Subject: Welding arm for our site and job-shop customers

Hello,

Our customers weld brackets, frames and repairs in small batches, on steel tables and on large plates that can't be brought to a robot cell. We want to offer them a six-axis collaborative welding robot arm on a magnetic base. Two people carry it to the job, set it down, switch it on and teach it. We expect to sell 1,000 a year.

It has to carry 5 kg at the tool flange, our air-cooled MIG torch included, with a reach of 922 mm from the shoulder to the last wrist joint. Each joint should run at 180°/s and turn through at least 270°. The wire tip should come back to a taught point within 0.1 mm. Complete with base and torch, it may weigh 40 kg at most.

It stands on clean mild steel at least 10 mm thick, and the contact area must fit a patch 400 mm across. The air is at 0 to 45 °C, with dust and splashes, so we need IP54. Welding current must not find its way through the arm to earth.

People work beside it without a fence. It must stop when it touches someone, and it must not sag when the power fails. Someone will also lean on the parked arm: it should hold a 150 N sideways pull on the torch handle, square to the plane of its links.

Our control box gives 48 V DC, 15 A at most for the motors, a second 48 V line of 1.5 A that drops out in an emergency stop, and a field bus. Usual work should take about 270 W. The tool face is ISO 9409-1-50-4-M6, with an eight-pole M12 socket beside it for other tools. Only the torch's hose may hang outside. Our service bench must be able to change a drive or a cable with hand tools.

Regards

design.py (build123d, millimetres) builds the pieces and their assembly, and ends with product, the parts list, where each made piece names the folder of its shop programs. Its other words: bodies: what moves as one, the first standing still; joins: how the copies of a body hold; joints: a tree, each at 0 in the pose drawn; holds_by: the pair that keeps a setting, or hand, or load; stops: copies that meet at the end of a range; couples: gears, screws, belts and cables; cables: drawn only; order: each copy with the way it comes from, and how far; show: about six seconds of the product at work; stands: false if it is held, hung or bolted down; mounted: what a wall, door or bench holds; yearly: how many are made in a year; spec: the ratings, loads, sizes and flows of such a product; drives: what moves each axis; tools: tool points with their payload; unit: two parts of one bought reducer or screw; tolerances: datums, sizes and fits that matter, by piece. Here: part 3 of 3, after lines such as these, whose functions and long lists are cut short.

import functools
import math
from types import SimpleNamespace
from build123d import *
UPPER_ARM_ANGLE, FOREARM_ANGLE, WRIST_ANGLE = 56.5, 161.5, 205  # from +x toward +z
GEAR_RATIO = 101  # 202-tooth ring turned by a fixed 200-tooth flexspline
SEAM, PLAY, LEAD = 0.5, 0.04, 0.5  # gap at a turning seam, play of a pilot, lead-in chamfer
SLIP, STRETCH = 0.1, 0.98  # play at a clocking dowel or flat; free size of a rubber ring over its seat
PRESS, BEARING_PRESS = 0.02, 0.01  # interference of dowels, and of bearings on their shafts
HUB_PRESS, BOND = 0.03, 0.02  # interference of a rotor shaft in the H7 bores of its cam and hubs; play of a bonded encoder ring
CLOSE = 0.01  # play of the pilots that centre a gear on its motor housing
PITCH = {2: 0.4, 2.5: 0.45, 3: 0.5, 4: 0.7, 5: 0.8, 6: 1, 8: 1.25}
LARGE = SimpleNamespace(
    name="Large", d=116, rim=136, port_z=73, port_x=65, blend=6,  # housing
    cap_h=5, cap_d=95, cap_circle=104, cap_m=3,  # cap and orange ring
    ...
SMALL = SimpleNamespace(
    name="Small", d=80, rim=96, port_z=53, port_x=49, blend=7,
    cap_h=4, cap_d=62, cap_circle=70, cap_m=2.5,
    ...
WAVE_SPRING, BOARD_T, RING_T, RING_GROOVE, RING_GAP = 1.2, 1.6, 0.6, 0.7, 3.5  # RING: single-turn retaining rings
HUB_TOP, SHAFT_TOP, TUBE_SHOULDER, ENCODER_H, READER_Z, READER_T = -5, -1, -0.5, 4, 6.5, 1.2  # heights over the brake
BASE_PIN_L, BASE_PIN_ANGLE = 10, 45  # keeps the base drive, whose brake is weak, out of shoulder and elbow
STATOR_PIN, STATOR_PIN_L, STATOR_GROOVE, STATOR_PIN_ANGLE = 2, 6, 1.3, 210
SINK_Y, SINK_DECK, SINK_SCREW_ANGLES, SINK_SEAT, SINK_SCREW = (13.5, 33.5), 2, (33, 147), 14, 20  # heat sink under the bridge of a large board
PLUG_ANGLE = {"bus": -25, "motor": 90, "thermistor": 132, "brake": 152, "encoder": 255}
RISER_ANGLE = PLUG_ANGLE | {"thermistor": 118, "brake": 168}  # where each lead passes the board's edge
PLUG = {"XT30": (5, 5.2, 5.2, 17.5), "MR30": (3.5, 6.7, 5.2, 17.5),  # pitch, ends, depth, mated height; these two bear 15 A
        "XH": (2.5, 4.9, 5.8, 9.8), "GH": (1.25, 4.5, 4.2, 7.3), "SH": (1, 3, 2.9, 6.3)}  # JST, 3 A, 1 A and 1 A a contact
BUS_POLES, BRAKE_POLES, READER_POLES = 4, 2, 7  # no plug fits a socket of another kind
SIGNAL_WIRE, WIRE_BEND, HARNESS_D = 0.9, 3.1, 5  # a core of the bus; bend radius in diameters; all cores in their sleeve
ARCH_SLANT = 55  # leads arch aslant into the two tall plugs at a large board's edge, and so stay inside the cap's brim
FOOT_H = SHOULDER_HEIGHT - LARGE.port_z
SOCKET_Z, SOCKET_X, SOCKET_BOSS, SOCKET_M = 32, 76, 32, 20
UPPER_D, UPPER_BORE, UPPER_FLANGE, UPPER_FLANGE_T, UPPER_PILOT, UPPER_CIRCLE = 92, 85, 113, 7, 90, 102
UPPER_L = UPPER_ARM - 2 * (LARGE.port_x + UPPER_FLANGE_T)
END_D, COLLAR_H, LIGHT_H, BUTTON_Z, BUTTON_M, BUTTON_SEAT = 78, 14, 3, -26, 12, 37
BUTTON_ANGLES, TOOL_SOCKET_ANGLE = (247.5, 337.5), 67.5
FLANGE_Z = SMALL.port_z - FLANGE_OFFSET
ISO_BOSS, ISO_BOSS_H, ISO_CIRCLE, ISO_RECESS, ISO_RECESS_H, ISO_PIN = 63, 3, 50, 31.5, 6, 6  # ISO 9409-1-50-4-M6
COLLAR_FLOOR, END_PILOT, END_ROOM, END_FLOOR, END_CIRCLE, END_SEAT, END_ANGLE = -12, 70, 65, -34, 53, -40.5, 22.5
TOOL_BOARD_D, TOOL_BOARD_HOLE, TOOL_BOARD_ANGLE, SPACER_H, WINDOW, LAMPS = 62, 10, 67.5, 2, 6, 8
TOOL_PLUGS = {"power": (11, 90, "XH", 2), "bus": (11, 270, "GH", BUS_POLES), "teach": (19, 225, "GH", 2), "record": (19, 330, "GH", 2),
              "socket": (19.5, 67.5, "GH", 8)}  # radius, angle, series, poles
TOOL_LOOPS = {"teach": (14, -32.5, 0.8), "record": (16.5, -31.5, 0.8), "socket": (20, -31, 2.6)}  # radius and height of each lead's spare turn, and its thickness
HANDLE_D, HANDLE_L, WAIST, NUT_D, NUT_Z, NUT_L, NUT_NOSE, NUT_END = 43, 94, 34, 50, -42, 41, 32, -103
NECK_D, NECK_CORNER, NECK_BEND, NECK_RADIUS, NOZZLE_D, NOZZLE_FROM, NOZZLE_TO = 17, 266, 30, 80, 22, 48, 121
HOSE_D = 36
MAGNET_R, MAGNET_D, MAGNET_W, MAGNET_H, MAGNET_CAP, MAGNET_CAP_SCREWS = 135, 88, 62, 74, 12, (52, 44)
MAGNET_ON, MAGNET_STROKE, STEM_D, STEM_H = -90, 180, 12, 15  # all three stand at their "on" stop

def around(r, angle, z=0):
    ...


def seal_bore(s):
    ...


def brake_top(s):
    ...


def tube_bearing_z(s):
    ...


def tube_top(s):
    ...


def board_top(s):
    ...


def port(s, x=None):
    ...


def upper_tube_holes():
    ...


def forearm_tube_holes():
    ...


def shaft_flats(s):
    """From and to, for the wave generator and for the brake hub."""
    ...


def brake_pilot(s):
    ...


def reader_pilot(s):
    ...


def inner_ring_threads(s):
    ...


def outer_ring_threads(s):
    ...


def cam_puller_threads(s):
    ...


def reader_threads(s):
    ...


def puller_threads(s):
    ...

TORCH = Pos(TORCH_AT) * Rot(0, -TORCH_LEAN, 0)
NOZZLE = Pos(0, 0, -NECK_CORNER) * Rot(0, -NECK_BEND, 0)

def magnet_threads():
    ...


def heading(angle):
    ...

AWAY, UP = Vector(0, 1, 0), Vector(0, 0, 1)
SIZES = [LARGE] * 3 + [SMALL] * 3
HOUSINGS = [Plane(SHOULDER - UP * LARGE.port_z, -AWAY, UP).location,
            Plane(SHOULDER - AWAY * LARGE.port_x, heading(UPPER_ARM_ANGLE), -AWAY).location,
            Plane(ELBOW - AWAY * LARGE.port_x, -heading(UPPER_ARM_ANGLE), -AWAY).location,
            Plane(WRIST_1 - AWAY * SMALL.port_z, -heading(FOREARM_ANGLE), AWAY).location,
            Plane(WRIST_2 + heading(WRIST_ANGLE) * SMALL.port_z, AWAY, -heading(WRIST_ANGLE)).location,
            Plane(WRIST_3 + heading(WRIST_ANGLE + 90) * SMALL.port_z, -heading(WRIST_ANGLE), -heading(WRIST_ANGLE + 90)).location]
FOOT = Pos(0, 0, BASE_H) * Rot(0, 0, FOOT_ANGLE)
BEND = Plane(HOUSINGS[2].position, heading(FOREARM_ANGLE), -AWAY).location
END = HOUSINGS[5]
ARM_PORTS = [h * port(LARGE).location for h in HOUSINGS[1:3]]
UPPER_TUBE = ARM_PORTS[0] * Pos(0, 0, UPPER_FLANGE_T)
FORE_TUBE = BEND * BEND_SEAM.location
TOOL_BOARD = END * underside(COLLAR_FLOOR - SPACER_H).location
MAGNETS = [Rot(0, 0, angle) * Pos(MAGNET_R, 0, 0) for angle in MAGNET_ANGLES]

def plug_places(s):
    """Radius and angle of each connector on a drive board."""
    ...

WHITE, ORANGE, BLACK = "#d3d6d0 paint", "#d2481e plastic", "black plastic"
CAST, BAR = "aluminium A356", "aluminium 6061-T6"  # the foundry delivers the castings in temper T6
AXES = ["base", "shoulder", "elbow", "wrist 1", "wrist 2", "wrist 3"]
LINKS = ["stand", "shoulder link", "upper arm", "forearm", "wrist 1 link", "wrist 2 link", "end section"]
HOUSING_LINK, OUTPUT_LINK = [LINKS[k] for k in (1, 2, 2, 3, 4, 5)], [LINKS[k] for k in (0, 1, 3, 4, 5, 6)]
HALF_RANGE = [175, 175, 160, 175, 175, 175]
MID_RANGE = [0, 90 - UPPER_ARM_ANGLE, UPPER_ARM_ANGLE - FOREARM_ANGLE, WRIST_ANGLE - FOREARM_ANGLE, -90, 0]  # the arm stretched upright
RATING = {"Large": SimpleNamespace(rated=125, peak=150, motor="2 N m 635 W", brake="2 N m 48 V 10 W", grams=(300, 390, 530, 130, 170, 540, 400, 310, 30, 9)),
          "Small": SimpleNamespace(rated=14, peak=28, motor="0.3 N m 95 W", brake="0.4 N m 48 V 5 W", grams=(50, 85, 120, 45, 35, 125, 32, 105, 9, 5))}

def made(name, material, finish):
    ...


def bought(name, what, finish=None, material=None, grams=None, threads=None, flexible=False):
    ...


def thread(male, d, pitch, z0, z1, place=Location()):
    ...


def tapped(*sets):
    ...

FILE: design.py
def joint_pieces(s):
    n, rating = s.name, RATING[s.name]
    spline, inner, outer, flexspline, cam, stator, rotor, brake, lining, hub = rating.grams
    gear = f"strain wave reducer component set, high-torque hat type, size {s.size}, ratio 100"
    rollers = f"sealed crossed roller bearing {s.cup + 2} x {s.gear_d} x {s.race_top - s.spline_top} with mounting holes"
    motor = f"frameless motor {s.stator} x {s.stack}, 48 V {rating.motor} 3030 rpm, with a 10k thermistor in the winding"
    holding = f"spring-applied brake {rating.brake}"
    encoder = f"dual magnetic ring encoder {s.motor_ring}/{s.out_ring}, absolute, SPI 3.3 V"
    thin = "sealed thin-section ball bearing {}, {} x {} x {}".format(s.tube_bearing_name, *s.tube_bearing)
    return (made(f"{n} output flange", BAR, "aluminium") | made(f"{n} cable tube", "stainless steel 304", "stainless steel")
            | made(f"{n} motor housing", BAR, "aluminium") | made(f"{n} rotor shaft", "alloy steel 42CrMo4", "steel")
            | made(f"{n} bearing plate", BAR, "aluminium") | made(f"{n} encoder seat", BAR, "aluminium") | made(f"{n} drive board", "FR4", "#1c6b3a plastic")
            | made(f"{n} cap", "PC-ABS", "#d3d6d0 plastic") | made(f"{n} cap ring", "PC-ABS", ORANGE) | made(f"{n} cap gasket", "foam", "black rubber")
            | bought(f"{n} circular spline", gear, "steel", "steel", spline) | bought(f"{n} flexspline", gear, "steel", "steel", flexspline)
            | bought(f"{n} wave generator", gear, "steel", "steel", cam, tapped(cam_puller_threads(s)))
            | bought(f"{n} output bearing inner ring", rollers, "steel", "steel", inner, tapped(inner_ring_threads(s)))
            | bought(f"{n} output bearing outer ring", rollers, "steel", "steel", outer, tapped(*outer_ring_threads(s)))
            | bought(f"{n} stator", motor, "copper", "steel", stator) | bought(f"{n} rotor", motor, "blackened steel", "steel", rotor)
            | bought(f"{n} brake", holding, "zinc steel", "steel", brake, tapped(reader_threads(s))) | bought(f"{n} brake disc", holding, "blackened steel", "steel", lining)
            | bought(f"{n} brake hub", holding, "steel", "steel", hub)
            | bought(f"{n} motor encoder ring", encoder, "blackened steel", "steel", s.size - 5)
            | bought(f"{n} output encoder ring", encoder, "blackened steel", "steel", s.tube / 2, tapped(puller_threads(s)))
            | bought(f"{n} encoder reader", encoder, "#1c6b3a plastic", "FR4", s.tube / 2)
            | bought(f"{n} shaft bearing inner ring", f"BEARING {s.bearing_name}") | bought(f"{n} shaft bearing outer ring", f"BEARING {s.bearing_name}")
            | bought(f"{n} wave spring", f"wave spring washer for a {s.bearing[1]} bore, 2.5 free", "steel", "spring steel", 1)
            | bought(f"{n} joint seal", f"rotary seal with outer lip {s.flange_d} x {seal_bore(s):g} x {s.seal_w}", "black rubber", "rubber NBR", s.seal_w)
            | bought(f"{n} shaft seal", "shaft seal {} x {} x {}".format(*s.shaft_seal), "black rubber", "rubber NBR", 2)
            | bought(f"{n} nose seal", "shaft seal {} x {} x {}".format(*s.nose_seal), "black rubber", "rubber NBR", 1)
            | bought(f"{n} grommet", f"grommet for a {s.tube_bore} bore", "black rubber", "rubber EPDM", 0.3)
            | bought(f"{n} cable grip", f"slit strain relief grommet for a {s.tube_bore} bore", "black rubber", "rubber EPDM", 0.4)
            | bought(f"{n} tube bearing inner ring", thin, "steel", "steel", s.tube / 10) | bought(f"{n} tube bearing outer ring", thin, "steel", "steel", s.tube / 10)
            | bought(f"{n} shaft retaining ring", f"single-turn flat wire retaining ring for a {s.shaft_end} shaft", "steel", "spring steel", 0.5, flexible=True)
            | bought(f"{n} bore retaining ring", f"single-turn flat wire retaining ring for a {s.bearing[1]} bore", "steel", "spring steel", 1, flexible=True)
            | bought(f"{n} pillar", f"hexagon standoff M{s.cap_m} x {s.pillar}, male and female", "brass", "brass", 3,
                     [thread(True, s.cap_m, PITCH[s.cap_m], 0, -5), thread(False, s.cap_m, PITCH[s.cap_m], s.pillar, s.pillar - 7)])
            | bought(f"{n} power connector", f"{s.supply_plug} header and plug, {s.supply_poles} poles", "white plastic", "PA6", 1)
            | bought(f"{n} phase connector", f"{s.motor_plug} header and plug, 3 poles", "white plastic", "PA6", 1)
            | bought(f"{n} signal connector", f"JST GH header and plug, {BUS_POLES} poles", "white plastic", "PA6", 0.3)
            | bought(f"{n} brake connector", f"JST GH header and plug, {BRAKE_POLES} poles", "white plastic", "PA6", 0.2)
            | bought(f"{n} reader connector", f"JST GH header and plug, {READER_POLES} poles", "white plastic", "PA6", 0.4)
            | bought(f"{n} thermistor connector", "JST SH header and plug, 2 poles", "white plastic", "PA6", 0.1)
            | bought(f"{n} output dowel", f"ISO2338 {s.m}x{4 * s.m}") | bought(f"{n} output screw", f"ISO4762 M{s.m}x{s.gear_screw}")
            | bought(f"{n} link screw", f"ISO4762 M{s.m}x{s.link_screw}") | bought(f"{n} stator pin", f"ISO2338 {STATOR_PIN}x{STATOR_PIN_L}")
            | bought(f"{n} gear dowel", f"ISO2338 {s.m}x{s.gear_dowel}") | bought(f"{n} holding screw", f"ISO4762 M{s.hold_m}x{s.hold_screw}")
            | bought(f"{n} housing screw", f"ISO4762 M{s.m}x{s.gear_screw}") | bought(f"{n} plate screw", f"ISO4762 M{s.cap_m}x{s.plate_screw}")
            | bought(f"{n} brake screw", f"ISO4762 M{s.cap_m}x{s.brake_screw}") | bought(f"{n} reader screw", "ISO7380 M2.5x12")
            | bought(f"{n} board screw", f"ISO7380 M{s.cap_m}x6") | bought(f"{n} cap screw", f"ISO7380 M{s.cap_m}x8", "stainless steel"))


def copies(name, count, first=0):
    return [f"{name}-{first + k + 1}" for k in range(count)]


def all_of(j, name):
    """The copies of a piece that joint j has."""
    s = SIZES[j]
    count = {"output screw": s.count, "link screw": s.count, "housing screw": s.count, "cap screw": 4, "plate screw": 3, "brake screw": 3, "pillar": 3, "board screw": 3,
             "signal connector": 2, "reader screw": 2, "holding screw": 2, "sink screw": 2, "grommet": 2,
             "power connector": 2 if s is LARGE else 1, "shaft bearing inner ring": 2, "shaft bearing outer ring": 2}.get(name, 1)
    if s is LARGE and name in ("brake", "brake disc", "brake hub"):  # the base has a weaker brake of its own
        return [f"Large {name}-{j}" if j else f"Base {name}-1"]
    return copies(f"{s.name} {name}", count, j % 3 * count)


def one_of(j, name, k=0):
    return all_of(j, name)[k]


CONNECTORS = ["power connector", "phase connector", "signal connector", "brake connector", "reader connector", "thermistor connector"]
KEYED_INLET = {"Large": [], "Small": ["inlet connector"]}
COOLING = {"Large": ["heat sink", "sink screw", "thermal pad"], "Small": []}
WITH_OUTPUT = ["output dowel", "output flange", "cable tube", "grommet", "joint seal", "nose seal", "circular spline", "output bearing inner ring", "output screw",
               "link screw", "output encoder ring", "tube bearing inner ring"]
WITH_ROTOR = ["rotor shaft", "rotor", "wave generator", "shaft bearing inner ring", "shaft retaining ring", "brake hub", "brake disc", "motor encoder ring"]
WITH_HOUSING = ["output bearing outer ring", "flexspline", "motor housing", "shaft seal", "stator", "shaft bearing outer ring", "wave spring", "bearing plate", "plate screw", "brake",
                "gear dowel", "holding screw", "bore retaining ring", "encoder seat", "tube bearing outer ring", "cable grip", "stator pin",
                "brake screw", "encoder reader", "reader screw", "pillar", "drive board", "board screw", *CONNECTORS, "housing screw", "cap gasket", "cap", "cap ring", "cap screw"]
TOOL_CONNECTORS = [*copies("Tool board connector", 2), "Tool power connector-1", "Tool bus connector-1", "Tool signal connector-1"]


def bodies():
    links = {"stand": ["Base plate-1", "Foot-1"], "shoulder link": ["Shoulder housing-1", "Base drive pin-1"],
             "upper arm": [*copies("Arm housing", 2), *copies("Tube flange", 2), "Upper arm tube-1", *copies("Upper arm pin", 8),
                           *copies("Tube dowel", 2), *copies("Tube screw", 24), *copies("Grey band", 2)],
             "forearm": ["Elbow bend-1", "Forearm tube-1", "Forearm housing-1", *copies("Forearm pin", 4)],
             "wrist 1 link": ["Wrist housing-1"], "wrist 2 link": ["Wrist housing-2"],
             "end section": ["End collar-1", "Light ring-1", "Tool flange-1", *copies("End screw", 4), *copies("Board spacer", 4), "Tool board-1", *copies("Tool board screw", 4),
                             *TOOL_CONNECTORS, *copies("Teach button", 2), "Tool socket-1", "Adapter dowel-1", "Torch adapter-1", *copies("Adapter screw", 4), "Torch bracket-1",
                             *copies("Bracket screw", 2), "Tie screw-1", "Torch clamp-1", *copies("Tongue screw", 3), *copies("Pinch screw", 2), "Insulating liner-1",
                             *copies("Guard sleeve", 4), "End dowel-1", "Bracket dowel-1", *copies("Tongue dowel", 2),
                             "Torch handle-1", "Torch nut-1", "Torch neck-1", "Contact tip-1", "Gas nozzle-1"]}
    for j, axis in enumerate(AXES):
        links[HOUSING_LINK[j]] += [c for name in WITH_HOUSING + KEYED_INLET[SIZES[j].name] + COOLING[SIZES[j].name] for c in all_of(j, name)]
        links[OUTPUT_LINK[j]] += [c for name in WITH_OUTPUT for c in all_of(j, name)]
        links[f"{axis} rotor"] = [c for name in WITH_ROTOR for c in all_of(j, name)]
    return links | {f"magnet lever {k}": [f"Magnet stem-{k}", f"Magnet lever-{k}"] for k in (1, 2, 3)}


def joint_joins(j):
    pairs = [("cable tube", "output flange", "glue"), ("rotor", "rotor shaft", "glue"), ("output encoder ring", "cable tube", "glue"),
             ("grommet", "cable tube", "press"), ("tube bearing outer ring", "encoder seat", "press"),
             ("gear dowel", "output bearing outer ring", "press"), ("cable grip", "drive board", "press"),
             ("shaft retaining ring", "rotor shaft", "snap"), ("bore retaining ring", "motor housing", "snap"),
             *[(name, "output flange", "press") for name in ("joint seal", "nose seal", "output dowel")],
             *[(name, "motor housing", "press") for name in ("stator pin", "shaft seal")],
             ("stator", "motor housing", "glue"),  # epoxy cured at 130 C, so that the housing presses on the bond at any working heat; the pin keys the stack
             *([("thermal pad", "heat sink", "glue")] if SIZES[j] is LARGE else []),
             *[(name, "rotor shaft", "press") for name in ("shaft bearing inner ring", "wave generator", "brake hub", "motor encoder ring")],
             *[(name, "drive board", "solder") for name in CONNECTORS + KEYED_INLET[SIZES[j].name]]]
    return [[c, one_of(j, host), how] for name, host, how in pairs for c in all_of(j, name)]


def along(frame, way=(0, 0, 1)):
    return (frame * Pos(way)).position - frame.position


def put(what, way=None, travel=160):
    return {"put": [what] if isinstance(what, str) else what} | ({} if way is None else {"from": way, "travel": travel})


def group(name, *steps):
    return {"group": name, "steps": list(steps)}


def from_cap(j, *names):
    return [put(all_of(j, name), along(HOUSINGS[j])) for name in names]


def from_output(j, *names):
    return [put(all_of(j, name), -along(HOUSINGS[j])) for name in names]


def drive_steps(j):
    """A drive is built, greased and run in on the bench as a closed unit. The wave generator goes in after the circular spline, turning, at the flexspline's mouth."""
    axis, z = AXES[j], along(HOUSINGS[j])
    front, rear, output, tube = ([one_of(j, f"{name} bearing {ring} ring", k) for ring in ("inner", "outer")] for name, k in (("shaft", 0), ("shaft", 1), ("output", 0), ("tube", 0)))
    return [group(f"{axis} output", put(all_of(j, "output flange")), *from_cap(j, "output dowel", "cable tube", "joint seal", "nose seal", "link screw"), put(one_of(j, "grommet"), -z)),
            group(f"{axis} shaft", put(all_of(j, "rotor shaft")), *from_output(j, "rotor"), put(rear, z)),
            group(f"{axis} motor", put(all_of(j, "motor housing")), *([] if j else [put("Base drive pin-1", z, 20)]),
                  put(all_of(j, "stator pin"), along(HOUSINGS[j], around(1, STATOR_PIN_ANGLE)), 20), *from_cap(j, "stator"),
                  put(front, -z), *from_output(j, "bore retaining ring"), put(f"@{axis} shaft", z), *from_cap(j, "wave spring", "bearing plate", "plate screw", "pillar"),
                  put([one_of(j, name) for name in ("brake", "brake disc", "brake hub")], z), *from_cap(j, "brake screw"), *from_output(j, "shaft seal")),
            group(f"{axis} encoder seat", put(all_of(j, "encoder seat")), put(tube, -z)),
            group(f"{axis} drive", put(output), *from_cap(j, "gear dowel", "flexspline"), put(f"@{axis} motor", z), *from_cap(j, "holding screw"),
                  *from_output(j, "circular spline", "wave generator", "shaft retaining ring"),
                  *from_cap(j, "motor encoder ring"),  # pressed on while an anvil still reaches the shaft's nose
                  put(f"@{axis} output", -z), *from_output(j, "output screw"),
                  *from_cap(j, "output encoder ring"), put(f"@{axis} encoder seat", z), *from_cap(j, "encoder reader", "reader screw"),
                  put(one_of(j, "grommet", 1), z))]


def housing_steps(j):
    """With its leads folded on the reader, the drive slides into its housing, onto its dowel, and is screwed down from the cap's end."""
    return [*drive_steps(j), put(f"@{AXES[j]} drive", -along(HOUSINGS[j])), *from_cap(j, "housing screw", *COOLING[SIZES[j].name])]


def board_steps(j):
    axis, z = AXES[j], along(HOUSINGS[j])
    return [group(f"{axis} board", put(all_of(j, "drive board")), put([c for name in CONNECTORS + KEYED_INLET[SIZES[j].name] for c in all_of(j, name)], z, 30)),
            put(f"@{axis} board", z), *from_cap(j, "board screw", "cable grip")]


def upper_arm_steps():
    ways = [along(place) for place in ARM_PORTS]
    ends = [group(f"arm end {k + 1}", put(f"Arm housing-{k + 1}"), put(f"Tube dowel-{k + 1}", way, 20), put(f"Tube flange-{k + 1}", way, 20),
                  put(copies("Tube screw", 12, 12 * k), way, 60)) for k, way in enumerate(ways)]
    pins = [put(pin, along(UPPER_TUBE, h.up), 20) for pin, h in zip(copies("Upper arm pin", 8), upper_tube_holes())]
    # The bands are closed rings: parked on the tube's middle beforehand, and at last stretched over the flanges
    return [*ends, group("upper arm", put("Upper arm tube-1"), put("@arm end 1", -ways[0], 50), put("@arm end 2", -ways[1], 50), *pins,
                         {"put": copies("Grey band", 2), "in_place": "opened"}, *housing_steps(1), *housing_steps(2))]


def closing_steps(j):
    return [put(all_of(j, name), along(HOUSINGS[j]), 30) for name in ("cap gasket", "cap", "cap ring", "cap screw")]


def magnet_steps(k):
    bars, screws, sides = copies("Base bar", 2, 2 * k), copies("Bar screw", 4, 4 * k), [along(MAGNETS[k], (0, side, 0)) for side in (1, -1)]
    return [group(f"magnet {k + 1}", put([f"Magnet {part}-{k + 1}" for part in ("body", "stem", "cap", "lever")] + copies("Magnet cap screw", 4, 4 * k)),
                  put(bars[0], sides[0], 30), put(screws[:2], sides[0], 30), put(bars[1], sides[1], 30), put(screws[2:], sides[1], 30)),
            put(f"@magnet {k + 1}", along(MAGNETS[k], (1, 0, 0)), 80), put(copies("Base plate screw", 4, 4 * k), UP, 31), put(copies("Insulating cap", 4, 4 * k), UP, 20)]


def order():
    out, torch, nozzle, fore = -along(END), along(END * TORCH), -along(END * TORCH * NOZZLE), heading(FOREARM_ANGLE)
    pins = [put(pin, along(FORE_TUBE, h.up), 20) for pin, h in zip(copies("Forearm pin", 4), forearm_tube_holes())]
    fittings = zip([*copies("Teach button", 2), "Tool socket-1"], (*BUTTON_ANGLES, TOOL_SOCKET_ANGLE))
    return [put("Base plate-1"), put(copies("Insulating bush", 12), UP, 20), put("Insulating sheet-1", -UP, 10),
            *magnet_steps(0), *magnet_steps(1), *magnet_steps(2), put(copies("Foot dowel", 2), UP, 30), put("Foot-1", UP),
            put(copies("Foot bolt", 4), UP), put("Base socket-1", along(FOOT, (1, 0, 0)), 20),
            group("shoulder", put("Shoulder housing-1"), *housing_steps(0)), *upper_arm_steps(),
            group("forearm", put("Forearm tube-1"), put("Elbow bend-1", -fore, 40), put("Forearm housing-1", fore, 40), *pins, *housing_steps(3)),
            group("first wrist", put("Wrist housing-1"), *housing_steps(4)), group("second wrist", put("Wrist housing-2"), *housing_steps(5)),
            # Each link is set on pilot and dowel, and the captive link screws are driven with a long key from the open cap; two links are parted in the same way.
            put("@shoulder", UP, 30), put("@upper arm", along(HOUSINGS[1]), 30),
            *[put(link, -along(HOUSINGS[j]), 30) for j, link in enumerate(("@forearm", "@first wrist", "@second wrist", "End collar-1"), 2)], put("End dowel-1", out, 20),
            *[step for j in range(6) for step in board_steps(j)],
            *[step for j in range(6) for step in closing_steps(j)],  # the harness is threaded joint by joint, and plugged in before the caps close
            group("tool board", put("Tool board-1"), put(TOOL_CONNECTORS, out, 20)),
            put(copies("Board spacer", 4), out, 20), put("@tool board", out, 30), put(copies("Tool board screw", 4), out, 30),
            group("tool flange", put("Tool flange-1"), put("Light ring-1", -out, 20), put(copies("Guard sleeve", 4), -out, 30),
                  *[put(c, along(END, around(1, angle)), 20) for c, angle in fittings]),
            put("@tool flange", out, 40), put(copies("End screw", 4), out, 50),
            group("bracket", put("Torch bracket-1"), put("Bracket dowel-1", -out, 20), put(copies("Tongue dowel", 2), AWAY, 20)),
            group("torch holder", put("Torch adapter-1"), put("Adapter dowel-1", -out, 20), put("@bracket", out, 20), put(copies("Bracket screw", 2), -out, 40),
                  put("Tie screw-1", -AWAY, 20), put("Torch clamp-1", AWAY, 60), put(copies("Tongue screw", 3), AWAY, 40), put("Insulating liner-1", torch, 50)),
            put("@torch holder", out, 20), put(copies("Adapter screw", 4), out, 40), put("Torch handle-1", torch, 80), put(copies("Pinch screw", 2), AWAY, 40),
            group("swan neck", put(["Torch neck-1", "Torch nut-1"]), put("Contact tip-1", nozzle, 20), put("Gas nozzle-1", nozzle, 90)),
            put("@swan neck", -torch, 22)]


def at(body, frame, point, way):
    return [body, (frame * Pos(point)).position, along(frame, way)]


def backward(points):
    return [[body, point, -way] for body, point, way in reversed(points)]


def arch(body, frame, rise, pole, d):
    """A lead that rises at one point, bends over and drops into a plug at the same height."""
    way, bend = (pole - rise).normalized(), WIRE_BEND * d
    over = [rise + way * bend, pole - way * bend] if (pole - rise).length > 2 * bend + 1 else [(rise + pole) / 2]
    height = UP * (over[0] - rise).length
    return [at(body, frame, rise, UP), *[at(body, frame, p + height, way) for p in over], at(body, frame, pole, -UP)]


def beside(r, angle, side, z=0):
    return Vector(around(r, angle, z)) + Vector(around(side, angle + 90))


def over_to_plug(j, name, series, start, d, side=0):
    s = SIZES[j]
    pole = beside(*plug_places(s)[name], side, board_top(s) + PLUG[series][3])
    if s is LARGE and name in ("power", "motor"):
        start = pole + Vector(around(2 * WIRE_BEND * d, plug_places(s)[name][1] - ARCH_SLANT))
    return arch(HOUSING_LINK[j], HOUSINGS[j], Vector(start.X, start.Y, pole.Z), pole, d)


def unit_lead(j, name, d, z):
    """From a brake or reader outward, up past the board's edge and into its plug."""
    s, body, frame, angle, bend = SIZES[j], HOUSING_LINK[j], HOUSINGS[j], RISER_ANGLE[name], WIRE_BEND * d
    return [at(body, frame, around(s.brake_d / 2, angle, z), around(1, angle)), at(body, frame, around(s.riser - bend, angle, z), around(1, angle)),
            at(body, frame, around(s.riser, angle, z + bend), UP), *over_to_plug(j, name, "GH", beside(s.riser, angle, 0), d)]


def winding_lead(j, name, series, d, r, side=0):
    """Up through the slot in the bearing plate at radius r, then outward past the board's edge and into its plug."""
    s, body, frame, slot = SIZES[j], HOUSING_LINK[j], HOUSINGS[j], PLUG_ANGLE["motor"]
    z, riser = s.stack_z + s.stack + 2, beside(s.riser, RISER_ANGLE[name], 0, board_top(s) - 4)
    return [at(body, frame, beside(s.stator / 2 - 2, slot, side, z), around(1, slot)), at(body, frame, beside(r, slot, side, z + r + 2 - s.stator / 2), UP),
            at(body, frame, beside(r, slot, side, s.plate_top), UP), at(body, frame, riser, UP), *over_to_plug(j, name, series, riser, d)]


def cores(section):
    """The loose cores of a length of the harness: plug, pole (from the plug's middle), diameter, place in the laid-up bundle, colour."""
    if section < 3:
        power = [(-0.5, (0, -1.05)), (0.5, (0, 1.05))]
        bus = [(-1.5, (-1.45, 0.5)), (-0.5, (-1.45, -0.5)), (0.5, (1.45, -0.5)), (1.5, (1.45, 0.5))]
    else:  # round the CAN pair
        power = [(k - 2.5, around(1.5, 47 * k - 50)) for k in range(6)]
        bus = [(-1.5, around(1.5, 228)), (-0.5, around(1.5, 267)), (0.5, (-0.45, 0)), (1.5, (0.45, 0))]
    if section == 6:
        power, bus = power[2:4], bus[2:]
    d = LARGE.wire if section < 3 else SMALL.wire
    return [*[SimpleNamespace(plug="power", pole=pole, d=d, lay=Vector(lay), finish="red rubber" if pole < 0 else "black rubber") for pole, lay in power],
            *[SimpleNamespace(plug="bus", pole=pole, d=SIGNAL_WIRE, lay=Vector(lay), finish="white rubber") for pole, lay in bus]]


def socket_of(s, core):
    """The plug's series, and how far from its middle the core enters; three wrist cores share each cup of an XT30."""
    series = s.supply_plug if core.plug == "power" else "GH"
    if series == "XT30" and core.d < s.wire:
        return series, math.copysign(PLUG[series][0] / 2 + (abs(core.pole) - 1.5) * core.d, core.pole)
    return series, core.pole * PLUG[series][0]


def through_tube(j, core, mouth):
    """From the driven link, whose face is mouth, through the cable tube, along which the bundle twists, and through the grip to the board."""
    s, (series, side) = SIZES[j], socket_of(SIZES[j], core)
    body, middle, way = at(HOUSING_LINK[j], HOUSINGS[j], (0, 0, tube_top(s) / 2), UP)
    half_twist = (along(mouth, core.lay) + along(HOUSINGS[j], core.lay)).normalized()
    return [at(OUTPUT_LINK[j], mouth, core.lay - UP * (s.hub_l + 1), UP), [body, middle + half_twist * core.lay.length, way],
            at(body, HOUSINGS[j], core.lay + UP * tube_top(s), UP), *over_to_plug(j, f"tube {core.plug}", series, core.lay, core.d, side)]


def out_of_port(j, core):
    """From the board down beside the motor and out along the port's axis."""
    s, body, frame, (series, side) = SIZES[j], HOUSING_LINK[j], HOUSINGS[j], socket_of(SIZES[j], core)
    x, bend, (y, up, _) = s.barrel / 2 + 3, WIRE_BEND * s.wire + 1.5, core.lay
    if core.plug == "power":  # plus and minus lie on either side of the inlet's empty way
        side += math.copysign((s.inlet_poles - s.supply_poles) * PLUG[series][0] / 2, side)
    r, angle = plug_places(s)[core.plug]
    riser = beside(r + s.riser - s.plug_r, angle, side, board_top(s) - 2)
    return [*backward(over_to_plug(j, core.plug, series, riser, core.d, side)), at(body, frame, riser, -UP),
            at(body, frame, (x + up, y, s.port_z + bend), -UP), at(body, frame, (x + bend, y, s.port_z + up), (1, 0, 0))]


def tool_plug_top(name):
    return COLLAR_FLOOR - SPACER_H - BOARD_T - PLUG[TOOL_PLUGS[name][2]][3]


def into_tool_board(core):
    r, angle, series, _ = TOOL_PLUGS[core.plug]
    pole = beside(r, -angle, core.pole * PLUG[series][0], BOARD_T + PLUG[series][3])
    return arch("end section", TOOL_BOARD, Vector(core.lay.X, -core.lay.Y, pole.Z), pole, core.d)


def harness(core):
    """The way of a core in each of the seven lengths, from the base socket to the tool board."""
    x, y, _ = core.lay
    mouths = [FOOT * Pos(0, 0, FOOT_H), HOUSINGS[0] * port(LARGE).location, BEND, *[h * port(SMALL).location for h in HOUSINGS[4:]], END]
    tubes, ports = [through_tube(j, core, mouth) for j, mouth in enumerate(mouths)], [out_of_port(j, core) for j in range(6)]
    foot = [at("stand", FOOT, (SOCKET_X - 14, 3 * y, SOCKET_Z + 3 * x), (-1, 0, 0)), at("stand", FOOT, (28, y, SOCKET_Z + x), (-1, 0, 0)), at("stand", FOOT, (x, y, SOCKET_Z + 28), UP)]
    upper = [at("upper arm", ARM_PORTS[0], (-3 * y, 3 * x, UPPER_L / 2), UP)]
    bend = [at("forearm", BEND, (x, y, -25), -UP), at("forearm", BEND, (40, y, x - LARGE.port_x), (1, 0, 0))]
    return [foot + tubes[0], ports[0] + tubes[1], ports[1] + upper + backward(ports[2]), backward(tubes[2]) + bend + backward(ports[3]),
            backward(ports[4] + tubes[3]), backward(ports[5] + tubes[4]), backward(tubes[5]) + into_tool_board(core)]


def fitting_lead(name, angle):
    """A spare turn is tied up inside the four sleeves, so that the lead is plugged in while the flange is held 60 mm off."""
    (r, plug_angle, *_), (loop, z, _) = TOOL_PLUGS[name], TOOL_LOOPS[name]
    turn = [at("end section", END, around(loop, angle + a, z), around(1, angle + a + 90)) for a in range(60, 301, 40)]
    return [at("end section", END, around(BUTTON_SEAT - 8, angle, BUTTON_Z - 2), around(-1, angle)), *turn, at("end section", END, around(r, plug_angle, tool_plug_top(name)), UP)]


def cables():
    runs = [(core.d, core.finish, harness(core)[section]) for section in range(7) for core in cores(section)]
    for j, s in enumerate(SIZES):
        runs += [(s.wire, "blue rubber", winding_lead(j, "motor", s.motor_plug, s.wire, s.stator / 2 - 2 + 3.3 * s.wire)),
                 (0.7, "green rubber", winding_lead(j, "thermistor", "SH", 0.7, s.stator / 2 + 3, 2.7)),
                 (1, "yellow rubber", unit_lead(j, "brake", 1, brake_top(s) - 3)),
                 (0.8, "grey rubber", unit_lead(j, "encoder", 0.8, brake_top(s) + READER_Z + READER_T / 2))]
    runs += [(TOOL_LOOPS[name][2], "grey rubber", fitting_lead(name, angle)) for name, angle in zip(TOOL_LOOPS, (*BUTTON_ANGLES, TOOL_SOCKET_ANGLE))]
    hose = [at("end section", END * TORCH, (0, 0, HANDLE_L), UP), ["end section", [-358, -10, 512], [0, 1, 0]], ["stand", [-342, 100, 400], [0.2, 0.1, -1]],
            ["stand", [-332, 105, 240], [-0.05, 0, -1]], ["stand", [-347, 100, 120], [-0.17, -0.1, -1]], ["stand", [-362, -10, HOSE_D / 2], [0, -1, 0]],
            ["stand", [-348, -150, HOSE_D / 2], [0.15, -1, 0]]]
    return [{"d": d, "finish": finish, "through": way} for d, finish, way in [*runs, (HOSE_D, "black rubber", hose)]]


def fit(d, z, size):
    """A diameter about the piece's own axis."""
    return {"at": [0, d / 2, z], "size": size}


def tolerances():
    def gear_seat(s):
        return fit(s.gear_d + PLAY, s.race_top - 2, "H7")

    def port_seat(s, pilot):
        return {"at": [s.port_x - 2, pilot / 2, s.port_z], "size": "H7"}

    table = {"Shoulder housing": [gear_seat(LARGE), port_seat(LARGE, LARGE.pilot)], "Arm housing": [gear_seat(LARGE), port_seat(LARGE, UPPER_PILOT)],
             "Wrist housing": [gear_seat(SMALL), port_seat(SMALL, SMALL.pilot)], "Forearm housing": [gear_seat(SMALL)],
             "Foot": [fit(LARGE.pilot, FOOT_H - 2, "H7")], "Elbow bend": [fit(LARGE.pilot, -2, "H7")], "Tube flange": [fit(UPPER_PILOT - SLIP, -1, "h7")],
             "End collar": [fit(SMALL.pilot, -2, "H7"), fit(END_PILOT, COLLAR_FLOOR - 1, "H7")],
             "Tool flange": [fit(ISO_RECESS, FLANGE_Z + 3, "H7"), fit(ISO_BOSS, FLANGE_Z + 2, "h8"), {"at": [ISO_CIRCLE / 2, ISO_PIN / 2, FLANGE_Z + 3], "size": "H7"},
                             {"at": around((END_PILOT - PLAY) / 2, END_ANGLE, COLLAR_FLOOR - 1), "size": "h7"}],
             "Torch adapter": [fit(ISO_RECESS - PLAY, FLANGE_Z + 2, "h7")]}
    for s in (LARGE, SMALL):
        (bore, outside, _), mouth = s.bearing, s.stator + 0.3
        table |= {f"{s.name} output flange": [fit(s.pilot - PLAY, -1, "h7"), fit(s.spline_d + PLAY, s.flange_t + LEAD, "H7"), fit(s.tube + PLAY, -3, "H7")],
                  f"{s.name} motor housing": [fit(outside, s.front_z + 2, "H6"), fit(s.race - CLOSE, s.brim_top - LEAD, "js6"), fit(s.stator + PLAY, s.stack_z + 2, "H7"),
                                              fit(-mouth, s.barrel_top - 1, "H6")],
                  f"{s.name} bearing plate": [fit(outside, s.rear_z + 2, "H6"), fit(CLOSE - mouth, s.barrel_top - LEAD, "h6"), fit(brake_pilot(s) - PLAY, s.plate_top + 0.3, "h7")],
                  f"{s.name} encoder seat": [fit(s.tube_bearing[1] - BEARING_PRESS, tube_bearing_z(s) + 2, "JS6"), fit(s.brake_d + PLAY, brake_top(s) - 1, "H7"),
                                             fit(reader_pilot(s) - PLAY, brake_top(s) + READER_Z + LEAD, "h7")],
                  f"{s.name} cable tube": [fit(s.tube_bearing[0] - CLOSE, tube_bearing_z(s), "js5")],
                  f"{s.name} rotor shaft": [*[fit(bore + BEARING_PRESS, z + 2, "js5") for z in (s.front_z, s.rear_z)],
                                            *[fit(s.shaft_end + HUB_PRESS, z - 2, "js5") for _, z in shaft_flats(s)]]}
    together = [["Forearm tube", "Elbow bend"], ["Forearm tube", "Forearm housing"], ["Upper arm tube", "Tube flange"]]
    return {name: {"features": features} for name, features in table.items()} | {"together": together}


def pose(seconds, *angles):
    return {"move": dict(zip(AXES, angles)), "seconds": seconds}


def weld(seam):
    """Swing to a point above the seam, go down, run along it and lift off."""
    return [pose(1.2, *seam[0]), *[pose(0.4, *angles) for angles in seam[1:]]]


READY = (0, 20, -36, 40, 0, 0)
FRONT_SEAM = [(114, 48, -36, 40, 20, -22), (114, 48.4, -18.6, 58.4, 20, -22), (105, 42.1, -9.9, 64, 19, -12), (94, 37.7, -4.2, 68.9, 17, -1),
              (83, 35.8, -1.2, 73, 15, 11), (83, 34, -18, 55, 15, 11)]
REAR_SEAM = [(-70, 45, -32, 43, 19, -18), (-70, 45.7, -14.8, 60.7, 19, -18), (-79, 40.1, -7.3, 66, 18, -8), (-90, 36.6, -2.6, 70.6, 16, 4),
             (-102, 35.7, -0.9, 74.5, 14, 15), (-102, 34, -17, 56, 14, 15)]
MAGNET_UNIT, TORCH_UNIT = "switchable magnet 4.5 kN with ratchet lever", "air-cooled robot MIG torch 350 A"
BASE_BRAKE_UNIT = "spring-applied brake 0.7 N m 48 V 10 W"
TORQUE_LIMIT = [70] + 5 * [math.inf]  # N m, set in the controller: the base joint must not make the magnets slip
product = {
    "name": "Six-axis collaborative welding robot arm on a magnetic base",
    "yearly": 1000,
    "pieces": (
        made("Base plate", BAR, "aluminium") | made("Base bar", BAR, "aluminium") | made("Foot", CAST, WHITE) | made("Shoulder housing", CAST, WHITE)
        | made("Arm housing", CAST, WHITE) | made("Upper arm tube", BAR, WHITE) | made("Grey band", "rubber EPDM", "#666b70 rubber") | made("Elbow bend", CAST, WHITE)
        | made("Tube flange", BAR, "aluminium") | made("Insulating sheet", "phenolic laminate", BLACK) | made("Large heat sink", BAR, "aluminium")
        | made("Forearm tube", BAR, WHITE) | made("Forearm housing", CAST, WHITE) | made("Wrist housing", CAST, WHITE) | joint_pieces(LARGE) | joint_pieces(SMALL)
        | made("End collar", BAR, "aluminium") | made("Light ring", "PC", "#6fe6a4 plastic") | made("Tool flange", BAR, "aluminium") | made("Tool board", "FR4", "#1c6b3a plastic")
        | made("Torch adapter", BAR, "aluminium") | made("Torch bracket", BAR, "#767a77 paint") | made("Torch clamp", BAR, "aluminium") | made("Insulating liner", "acetal (POM)", BLACK)
        | bought("Magnet body", MAGNET_UNIT, "#55524b paint", "steel", 2200, tapped(*magnet_threads())) | bought("Magnet cap", MAGNET_UNIT, "#9c2a2e paint", "aluminium", 140)
        | bought("Magnet stem", MAGNET_UNIT, "blackened steel", "steel", 470) | bought("Magnet lever", MAGNET_UNIT, "blackened steel", "steel", 150)
        | bought("Magnet cap screw", MAGNET_UNIT, "blackened steel", "steel", 2.5, [thread(True, 4, PITCH[4], 0, -16)])
        | bought("Base plate screw", "ISO4762 M6x20") | bought("Bar screw", "ISO4762 M6x16", "blackened steel") | bought("Foot dowel", "ISO2338 8x20")
        | bought("Foot bolt", "ISO4762 M8x30", "blackened steel") | bought("Tube dowel", "ISO2338 4x12") | bought("Tube screw", "ISO4762 M4x14") | bought("Forearm pin", "ISO2338 4x8", WHITE)
        | bought("Upper arm pin", "ISO2338 4x8") | bought("Insulating bush", "insulating shoulder washer for M6, glass epoxy", BLACK, "FR4", 0.4)
        | bought("Insulating cap", "push-on insulating cap for an M6 socket head", BLACK, "PA6", 0.5) | bought("Guard sleeve", "nylon spacer 4.3 x 6 x 22", "white plastic", "PA6", 0.3)
        | bought("Large sink screw", f"ISO4762 M{LARGE.cap_m}x{SINK_SCREW}")
        | bought("Base brake", BASE_BRAKE_UNIT, "zinc steel", "steel", 310, tapped(reader_threads(LARGE))) | bought("Base brake disc", BASE_BRAKE_UNIT, "blackened steel", "steel", 30)
        | bought("Base brake hub", BASE_BRAKE_UNIT, "steel", "steel", 9) | bought("Base drive pin", f"ISO2338 {LARGE.m}x{BASE_PIN_L}")
        | bought("Large thermal pad", "insulating thermal gap pad 64 x 20 x 1, 3 W/mK, self-adhesive", "grey rubber", "silicone", 4)
        | bought("End dowel", "ISO2338 3x8") | bought("Bracket dowel", "ISO2338 4x12") | bought("Tongue dowel", "ISO2338 4x12")
        | bought("Base socket", "panel socket M20, 48 V 20 A supply and bus, 6 poles", "chrome", "brass", 40, [thread(True, SOCKET_M, 1.5, 0, -14)])
        | bought("End screw", "ISO4762 M4x35") | bought("Board spacer", "nylon spacer 2.7 x 5 x 2", "white plastic", "PA6", 0.1) | bought("Tool board screw", "ISO7380 M2.5x8")
        | bought("Small inlet connector", f"JST XH header and plug, {SMALL.inlet_poles} poles", "white plastic", "PA6", 1)
        | bought("Tool board connector", "JST GH header and plug, 2 poles", "white plastic", "PA6", 0.2)
        | bought("Tool power connector", "JST XH header and plug, 2 poles", "white plastic", "PA6", 0.5)
        | bought("Tool bus connector", f"JST GH header and plug, {BUS_POLES} poles", "white plastic", "PA6", 0.3)
        | bought("Tool signal connector", "JST GH header and plug, 8 poles", "white plastic", "PA6", 0.4)
        | bought("Teach button", "flush push button M12, IP65", BLACK, "aluminium", 3, [thread(True, BUTTON_M, 1, 0, -8)])
        | bought("Tool socket", "panel socket M12, 8 poles", "chrome", "brass", 12, [thread(True, BUTTON_M, 1, 0, -8)])
        | bought("Adapter dowel", "ISO2338 6x12") | bought("Adapter screw", "ISO4762 M6x16") | bought("Bracket screw", "ISO4762 M6x20")
        | bought("Tie screw", "ISO7380 M3x8", "stainless steel") | bought("Tongue screw", "ISO4762 M5x20", "stainless steel") | bought("Pinch screw", "ISO4762 M4x16")
        | bought("Torch handle", f"{TORCH_UNIT}, body", BLACK, "PA6-GF30", 380, [thread(True, 30, 1.5, NUT_Z, NUT_Z - 20)])
        | bought("Torch nut", f"{TORCH_UNIT}, swan neck with union nut", "#23262c plastic", "PA6-GF30", 90, [thread(False, 30, 1.5, NUT_Z, NUT_Z - 26)])
        | bought("Torch neck", f"{TORCH_UNIT}, swan neck with union nut", "chrome", "brass", 380,
                 [thread(True, 16, 1, -NOZZLE_FROM, -NOZZLE_FROM - 14, NOZZLE), thread(False, 6, 1, 28 - NOZZLE_TO, 40 - NOZZLE_TO, NOZZLE)])
        | bought("Contact tip", "MIG contact tip M6 for 1.2 wire", "copper", "copper", 11, [thread(True, 6, 1, 28 - NOZZLE_TO, 36 - NOZZLE_TO)])
        | bought("Gas nozzle", "MIG gas nozzle, conical, nickel plated", "stainless steel", "copper", 90, [thread(False, 16, 1, -NOZZLE_FROM, -NOZZLE_FROM - 16)])),
    "bodies": bodies(),
    # On tube and rotor "glue" is retaining compound; screws that clamp metal get medium threadlocker; each gear is greased,
    # and the faces that are screwed together round its grease get anaerobic flange sealant. The tubes of the links are bonded with epoxy.
    "joins": [*[join for j in range(6) for join in joint_joins(j)],
              *[[c, "Base plate-1", "press"] for c in copies("Foot dowel", 2)], *[[f"Tube dowel-{k}", f"Arm housing-{k}", "press"] for k in (1, 2)],
              ["Elbow bend-1", "Forearm tube-1", "glue"], ["Forearm housing-1", "Forearm tube-1", "glue"], *[[c, "Forearm tube-1", "press"] for c in copies("Forearm pin", 4)],
              *[[c, "Upper arm tube-1", "glue"] for c in copies("Tube flange", 2)], *[[c, "Upper arm tube-1", "press"] for c in copies("Upper arm pin", 8)],
              ["Base drive pin-1", "Large motor housing-1", "press"], ["End dowel-1", "End collar-1", "press"], *[[c, "Torch bracket-1", "press"] for c in ("Bracket dowel-1", *copies("Tongue dowel", 2))],
              *[[cover, screw, "press"] for cover, screw in zip(copies("Insulating cap", 12), copies("Base plate screw", 12))],
              *[[c, "Tool board-1", "solder"] for c in TOOL_CONNECTORS], ["Light ring-1", "Tool flange-1", "glue"], ["Adapter dowel-1", "Torch adapter-1", "press"],
              ["Torch clamp-1", "Insulating liner-1", "clamp"], ["Insulating liner-1", "Torch handle-1", "clamp"]],

    # The arm's ranges are software limits; the controller also keeps the torch and the links off each other and off the base.
    "joints": [*[{"name": axis, "type": "hinge", "on": LINKS[j], "moves": LINKS[j + 1], "at": HOUSINGS[j].position, "axis": along(HOUSINGS[j]),
                  "range": [MID_RANGE[j] - HALF_RANGE[j], MID_RANGE[j] + HALF_RANGE[j]]} for j, axis in enumerate(AXES)],
               *[{"name": f"{axis} rotor", "type": "hinge", "on": HOUSING_LINK[j], "moves": f"{axis} rotor", "at": (HOUSINGS[j] * Pos(0, 0, SIZES[j].stack_z)).position,
                  "axis": along(HOUSINGS[j])} for j, axis in enumerate(AXES)],
               *[{"name": f"magnet switch {k}", "type": "hinge", "on": "stand", "moves": f"magnet lever {k}", "at": place.position + UP * MAGNET_H, "axis": UP,
                  "range": [0, MAGNET_STROKE], "holds_by": [f"Magnet stem-{k}", f"Magnet body-{k}"]}
                 for k, place in zip((1, 2, 3), MAGNETS)]],
    "stops": [{"joint": f"magnet switch {k}", "at": end, "between": [f"Magnet stem-{k}", f"Magnet cap-{k}"]} for k in (1, 2, 3) for end in (0, MAGNET_STROKE)],
    "couples": [{"follows": f"{axis} rotor", "drive": axis, "ratio": GEAR_RATIO if HOUSING_LINK[j] == LINKS[j] else -GEAR_RATIO,
                 "between": [one_of(j, "wave generator"), one_of(j, "circular spline")], "unit": True} for j, axis in enumerate(AXES)],
    "drives": [{"joint": axis, "by": [one_of(j, "stator"), one_of(j, "rotor")], "rated": min(RATING[SIZES[j].name].rated, TORQUE_LIMIT[j]),
                "peak": min(RATING[SIZES[j].name].peak, TORQUE_LIMIT[j]), "speed": 180, "brake": True}
               for j, axis in enumerate(AXES)],
    "tools": [{"on": "Tool flange-1", "at": (END * Pos(0, 0, FLANGE_Z)).position, "payload_kg": 5}],
    # Rails: motor rail, 48 V from the control box, which fuses it, holds the sum of all drives to 15 A and takes their braking energy on the arm's side of its contactor.
    #   Stop rail, 48 V, 0.95 A, fused at 1.6 A in the box, through both contacts of its safety relay. No motor can feed it. It alone feeds the brake coils,
    #   and without it a gate on each board shuts the bridge off. The stop button slows the arm; then the relay opens both rails, whatever the firmware does.
    #   If the stop rail is lost under load, a 30 V clamp empties each coil in 8 ms and the brakes close in about 20; the gate lets the motors hold for 60 to 100. J1, which no weight turns, lets go at once.
    #   The metal shell of the base socket earths the foot; the magnets are insulated from it.
    #   On each drive board 12 V, 0.3 A (step-down from 48 V) for the gate drivers, and 3.3 V, 0.1 A for controller, bus and reader.
    #   On the tool board 24 V, 0.5 A (step-down from 48 V) for the tool socket, and 3.3 V, 0.1 A for controller, lamps and buttons.
    # Red and black FEP cores: motor rail, socket - J1 - J2 - J3 (1.5 mm2, XT30) - J4 - J5 - J6 (three 0.34 mm2 cores and three XH contacts a pole, 9 A, against 4.2 A lasting
    #   and 8.1 A peak; a 7 A fuse at each inlet) - tool board (0.34 mm2, XH, 1 A fuse). White 0.14 mm2 cores, the same way: the CAN pair, and the stop rail on two.
    #   Every supply header has minus on pin 1. Every core is drawn. Laid up they are 4.2 across, and 5 in the sleeve that each length has at its grommets and its grip; the narrowest grommet is 6.
    #   A wrist board's inlet has seven ways and its outlet six, so that the supply can't be plugged in behind the fuse.
    #   XH and GH contacts are pushed into their shells after the wires are threaded; each length is tied to a pillar, and is renewed from the caps.
    # Each motor: the bridge on its joint's board, blue flat three-core lead (at peak torque J2 and J3 13.6 A rms, J1 6.4 A at its limit, J4 to J6 2.5 A).
    #   Its thermistor: an analogue input of that board, green pair; the drive stops at 110 C in the winding.
    # Each brake: from the stop rail to a low-side switch on that board, which is read back, yellow pair. Each encoder reader: that board's SPI, grey ribbon.
    # Teach buttons and tool socket: inputs and outputs of the tool board, two grey pairs and a grey bundle of eight cores.
    # Black hose: wire, gas and welding current; its 3 m lie loose as far as the feeder, and only the first metre is drawn, tied to the stand
    "cables": cables(),
    "order": order(),
    "show": [pose(0.8, *READY), *weld(FRONT_SEAM), *weld(REAR_SEAM), pose(0.8, *READY), pose(0.8, 0, 0, 0, 0, 0, 0)],
    "tolerances": tolerances(),
    "stands": False,
    "mounted": copies("Magnet body", 3),
    "spec": {"grams": 34000,
             "volts": 48, "watts": 270, "ip": 54, "celsius": [0, 45], "mates": [["Tool flange-1", "PCD 50"], ["Foot-1", "PCD 132"]],
             "loads": [{"on": "Torch handle-1", "newtons": 150, "way": [0, 1, 0]}]},  # a hard pull on the torch of the braked arm; a powered wrist gives way to it
}
